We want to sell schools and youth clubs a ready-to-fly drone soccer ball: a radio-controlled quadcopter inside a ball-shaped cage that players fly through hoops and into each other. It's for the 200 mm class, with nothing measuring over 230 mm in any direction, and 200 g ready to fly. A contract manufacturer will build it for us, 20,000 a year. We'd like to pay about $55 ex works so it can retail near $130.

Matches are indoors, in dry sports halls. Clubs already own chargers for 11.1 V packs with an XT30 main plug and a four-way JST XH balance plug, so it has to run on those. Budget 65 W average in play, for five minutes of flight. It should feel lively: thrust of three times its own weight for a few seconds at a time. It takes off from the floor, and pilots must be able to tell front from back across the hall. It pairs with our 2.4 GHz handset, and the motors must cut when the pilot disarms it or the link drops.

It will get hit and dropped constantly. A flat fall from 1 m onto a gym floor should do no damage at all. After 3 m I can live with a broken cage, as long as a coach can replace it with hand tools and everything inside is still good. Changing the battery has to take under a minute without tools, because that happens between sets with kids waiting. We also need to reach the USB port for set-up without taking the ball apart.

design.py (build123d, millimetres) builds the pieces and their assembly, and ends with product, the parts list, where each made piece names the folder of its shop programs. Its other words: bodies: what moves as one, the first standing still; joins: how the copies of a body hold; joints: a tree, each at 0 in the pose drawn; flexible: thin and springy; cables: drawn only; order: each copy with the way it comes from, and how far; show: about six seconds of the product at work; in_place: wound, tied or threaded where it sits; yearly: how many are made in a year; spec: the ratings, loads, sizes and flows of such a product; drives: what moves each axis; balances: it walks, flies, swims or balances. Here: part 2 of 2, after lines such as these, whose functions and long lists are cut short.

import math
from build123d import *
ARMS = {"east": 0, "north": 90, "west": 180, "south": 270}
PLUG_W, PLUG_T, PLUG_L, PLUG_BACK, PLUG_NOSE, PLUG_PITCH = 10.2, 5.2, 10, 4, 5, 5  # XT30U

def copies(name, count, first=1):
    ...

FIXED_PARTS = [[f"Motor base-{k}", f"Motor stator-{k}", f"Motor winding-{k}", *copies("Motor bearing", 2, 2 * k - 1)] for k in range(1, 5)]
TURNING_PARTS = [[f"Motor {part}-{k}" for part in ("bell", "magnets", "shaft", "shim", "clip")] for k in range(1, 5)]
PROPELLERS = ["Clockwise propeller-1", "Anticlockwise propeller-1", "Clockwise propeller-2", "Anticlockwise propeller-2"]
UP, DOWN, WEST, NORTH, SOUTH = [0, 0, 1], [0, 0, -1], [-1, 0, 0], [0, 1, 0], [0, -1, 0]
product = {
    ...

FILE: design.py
    "order": [
        {"put": ["Frame-1"]},
        *[{"put": fixed + turning, "from": UP, "travel": 20} for fixed, turning in zip(FIXED_PARTS, TURNING_PARTS)],
        {"put": copies("Motor screw, thread lock", 12), "from": DOWN, "travel": 10},
        {"put": ["Battery pad-1"], "from": DOWN, "travel": 10},
        {"put": ["Battery strap-1"], "in_place": "threaded"},
        # The pigtail, with its plug, is soldered into the speed controller on the bench
        {"group": "lower board", "steps": [{"put": ["Speed controller-1"]}, {"put": copies("Grommet", 4), "from": UP, "travel": 6}]},
        {"group": "upper board", "steps": [{"put": ["Flight controller-1"]}, {"put": ["Red lamp-1", "White lamp-1"], "from": DOWN, "travel": 8}, {"put": copies("Grommet", 4, 5), "from": UP, "travel": 6}]},
        {"put": copies("Stack screw, thread lock", 4), "from": DOWN, "travel": 20},
        {"put": ["@lower board"], "from": UP, "travel": 20},
        # The motors' wires are soldered now, while their pads lie open, and all wires are tied down
        {"put": [*copies("Cable tie", 3), "Supply tie-1"], "in_place": "tied"},
        {"put": copies("Spacer", 4), "from": UP, "travel": 12},
        {"put": ["@upper board"], "from": UP, "travel": 12},
        {"put": copies("Stack nut, thread lock", 4), "from": UP, "travel": 5},
        {"put": PROPELLERS, "from": UP, "travel": 10},
        {"put": copies("Propeller screw, nylon patch", 8), "from": UP, "travel": 10},
        {"group": "lower half", "steps": [{"put": ["Lower cage-1"]}, {"put": copies("Lug nut", 4), "from": DOWN, "travel": 5}]},
        {"put": ["@lower half"], "from": DOWN, "travel": 30},
        {"put": ["Upper cage-1"], "from": UP, "travel": 30},
        {"put": copies("Lug screw, nylon patch", 4), "from": UP, "travel": 14},
        {"put": copies("Rim screw", 12), "from": DOWN, "travel": 9},
        # The pack goes in last, as at every change: up through the base ring, then along into the slackened strap
        {"put": ["Battery-1"], "path": [[0, -40, 0], [0, 0, -25], [0, 40, 0], [0, 0, -60]]},
        {"put": ["Balance plug-1"], "from": SOUTH, "travel": 20},
        {"put": ["Supply plug-1"], "from": NORTH, "travel": 20},
        {"put": ["Battery plug-1"], "from": SOUTH, "travel": PLUG_NOSE + 20},
    ],
    "show": [{"light": True, "seconds": 0.5},
             {"move": {f"{name} rotor": 360 * hand for name, hand in zip(ARMS, (-1, 1, -1, 1))}, "seconds": 2},
             {"move": {f"{name} rotor": 3600 * hand for name, hand in zip(ARMS, (-1, 1, -1, 1))}, "seconds": 4, "steady": True}],
    "spec": {"grams": 200, "volts": 11.1, "watts": 65, "run_hours": 5 / 60},
}
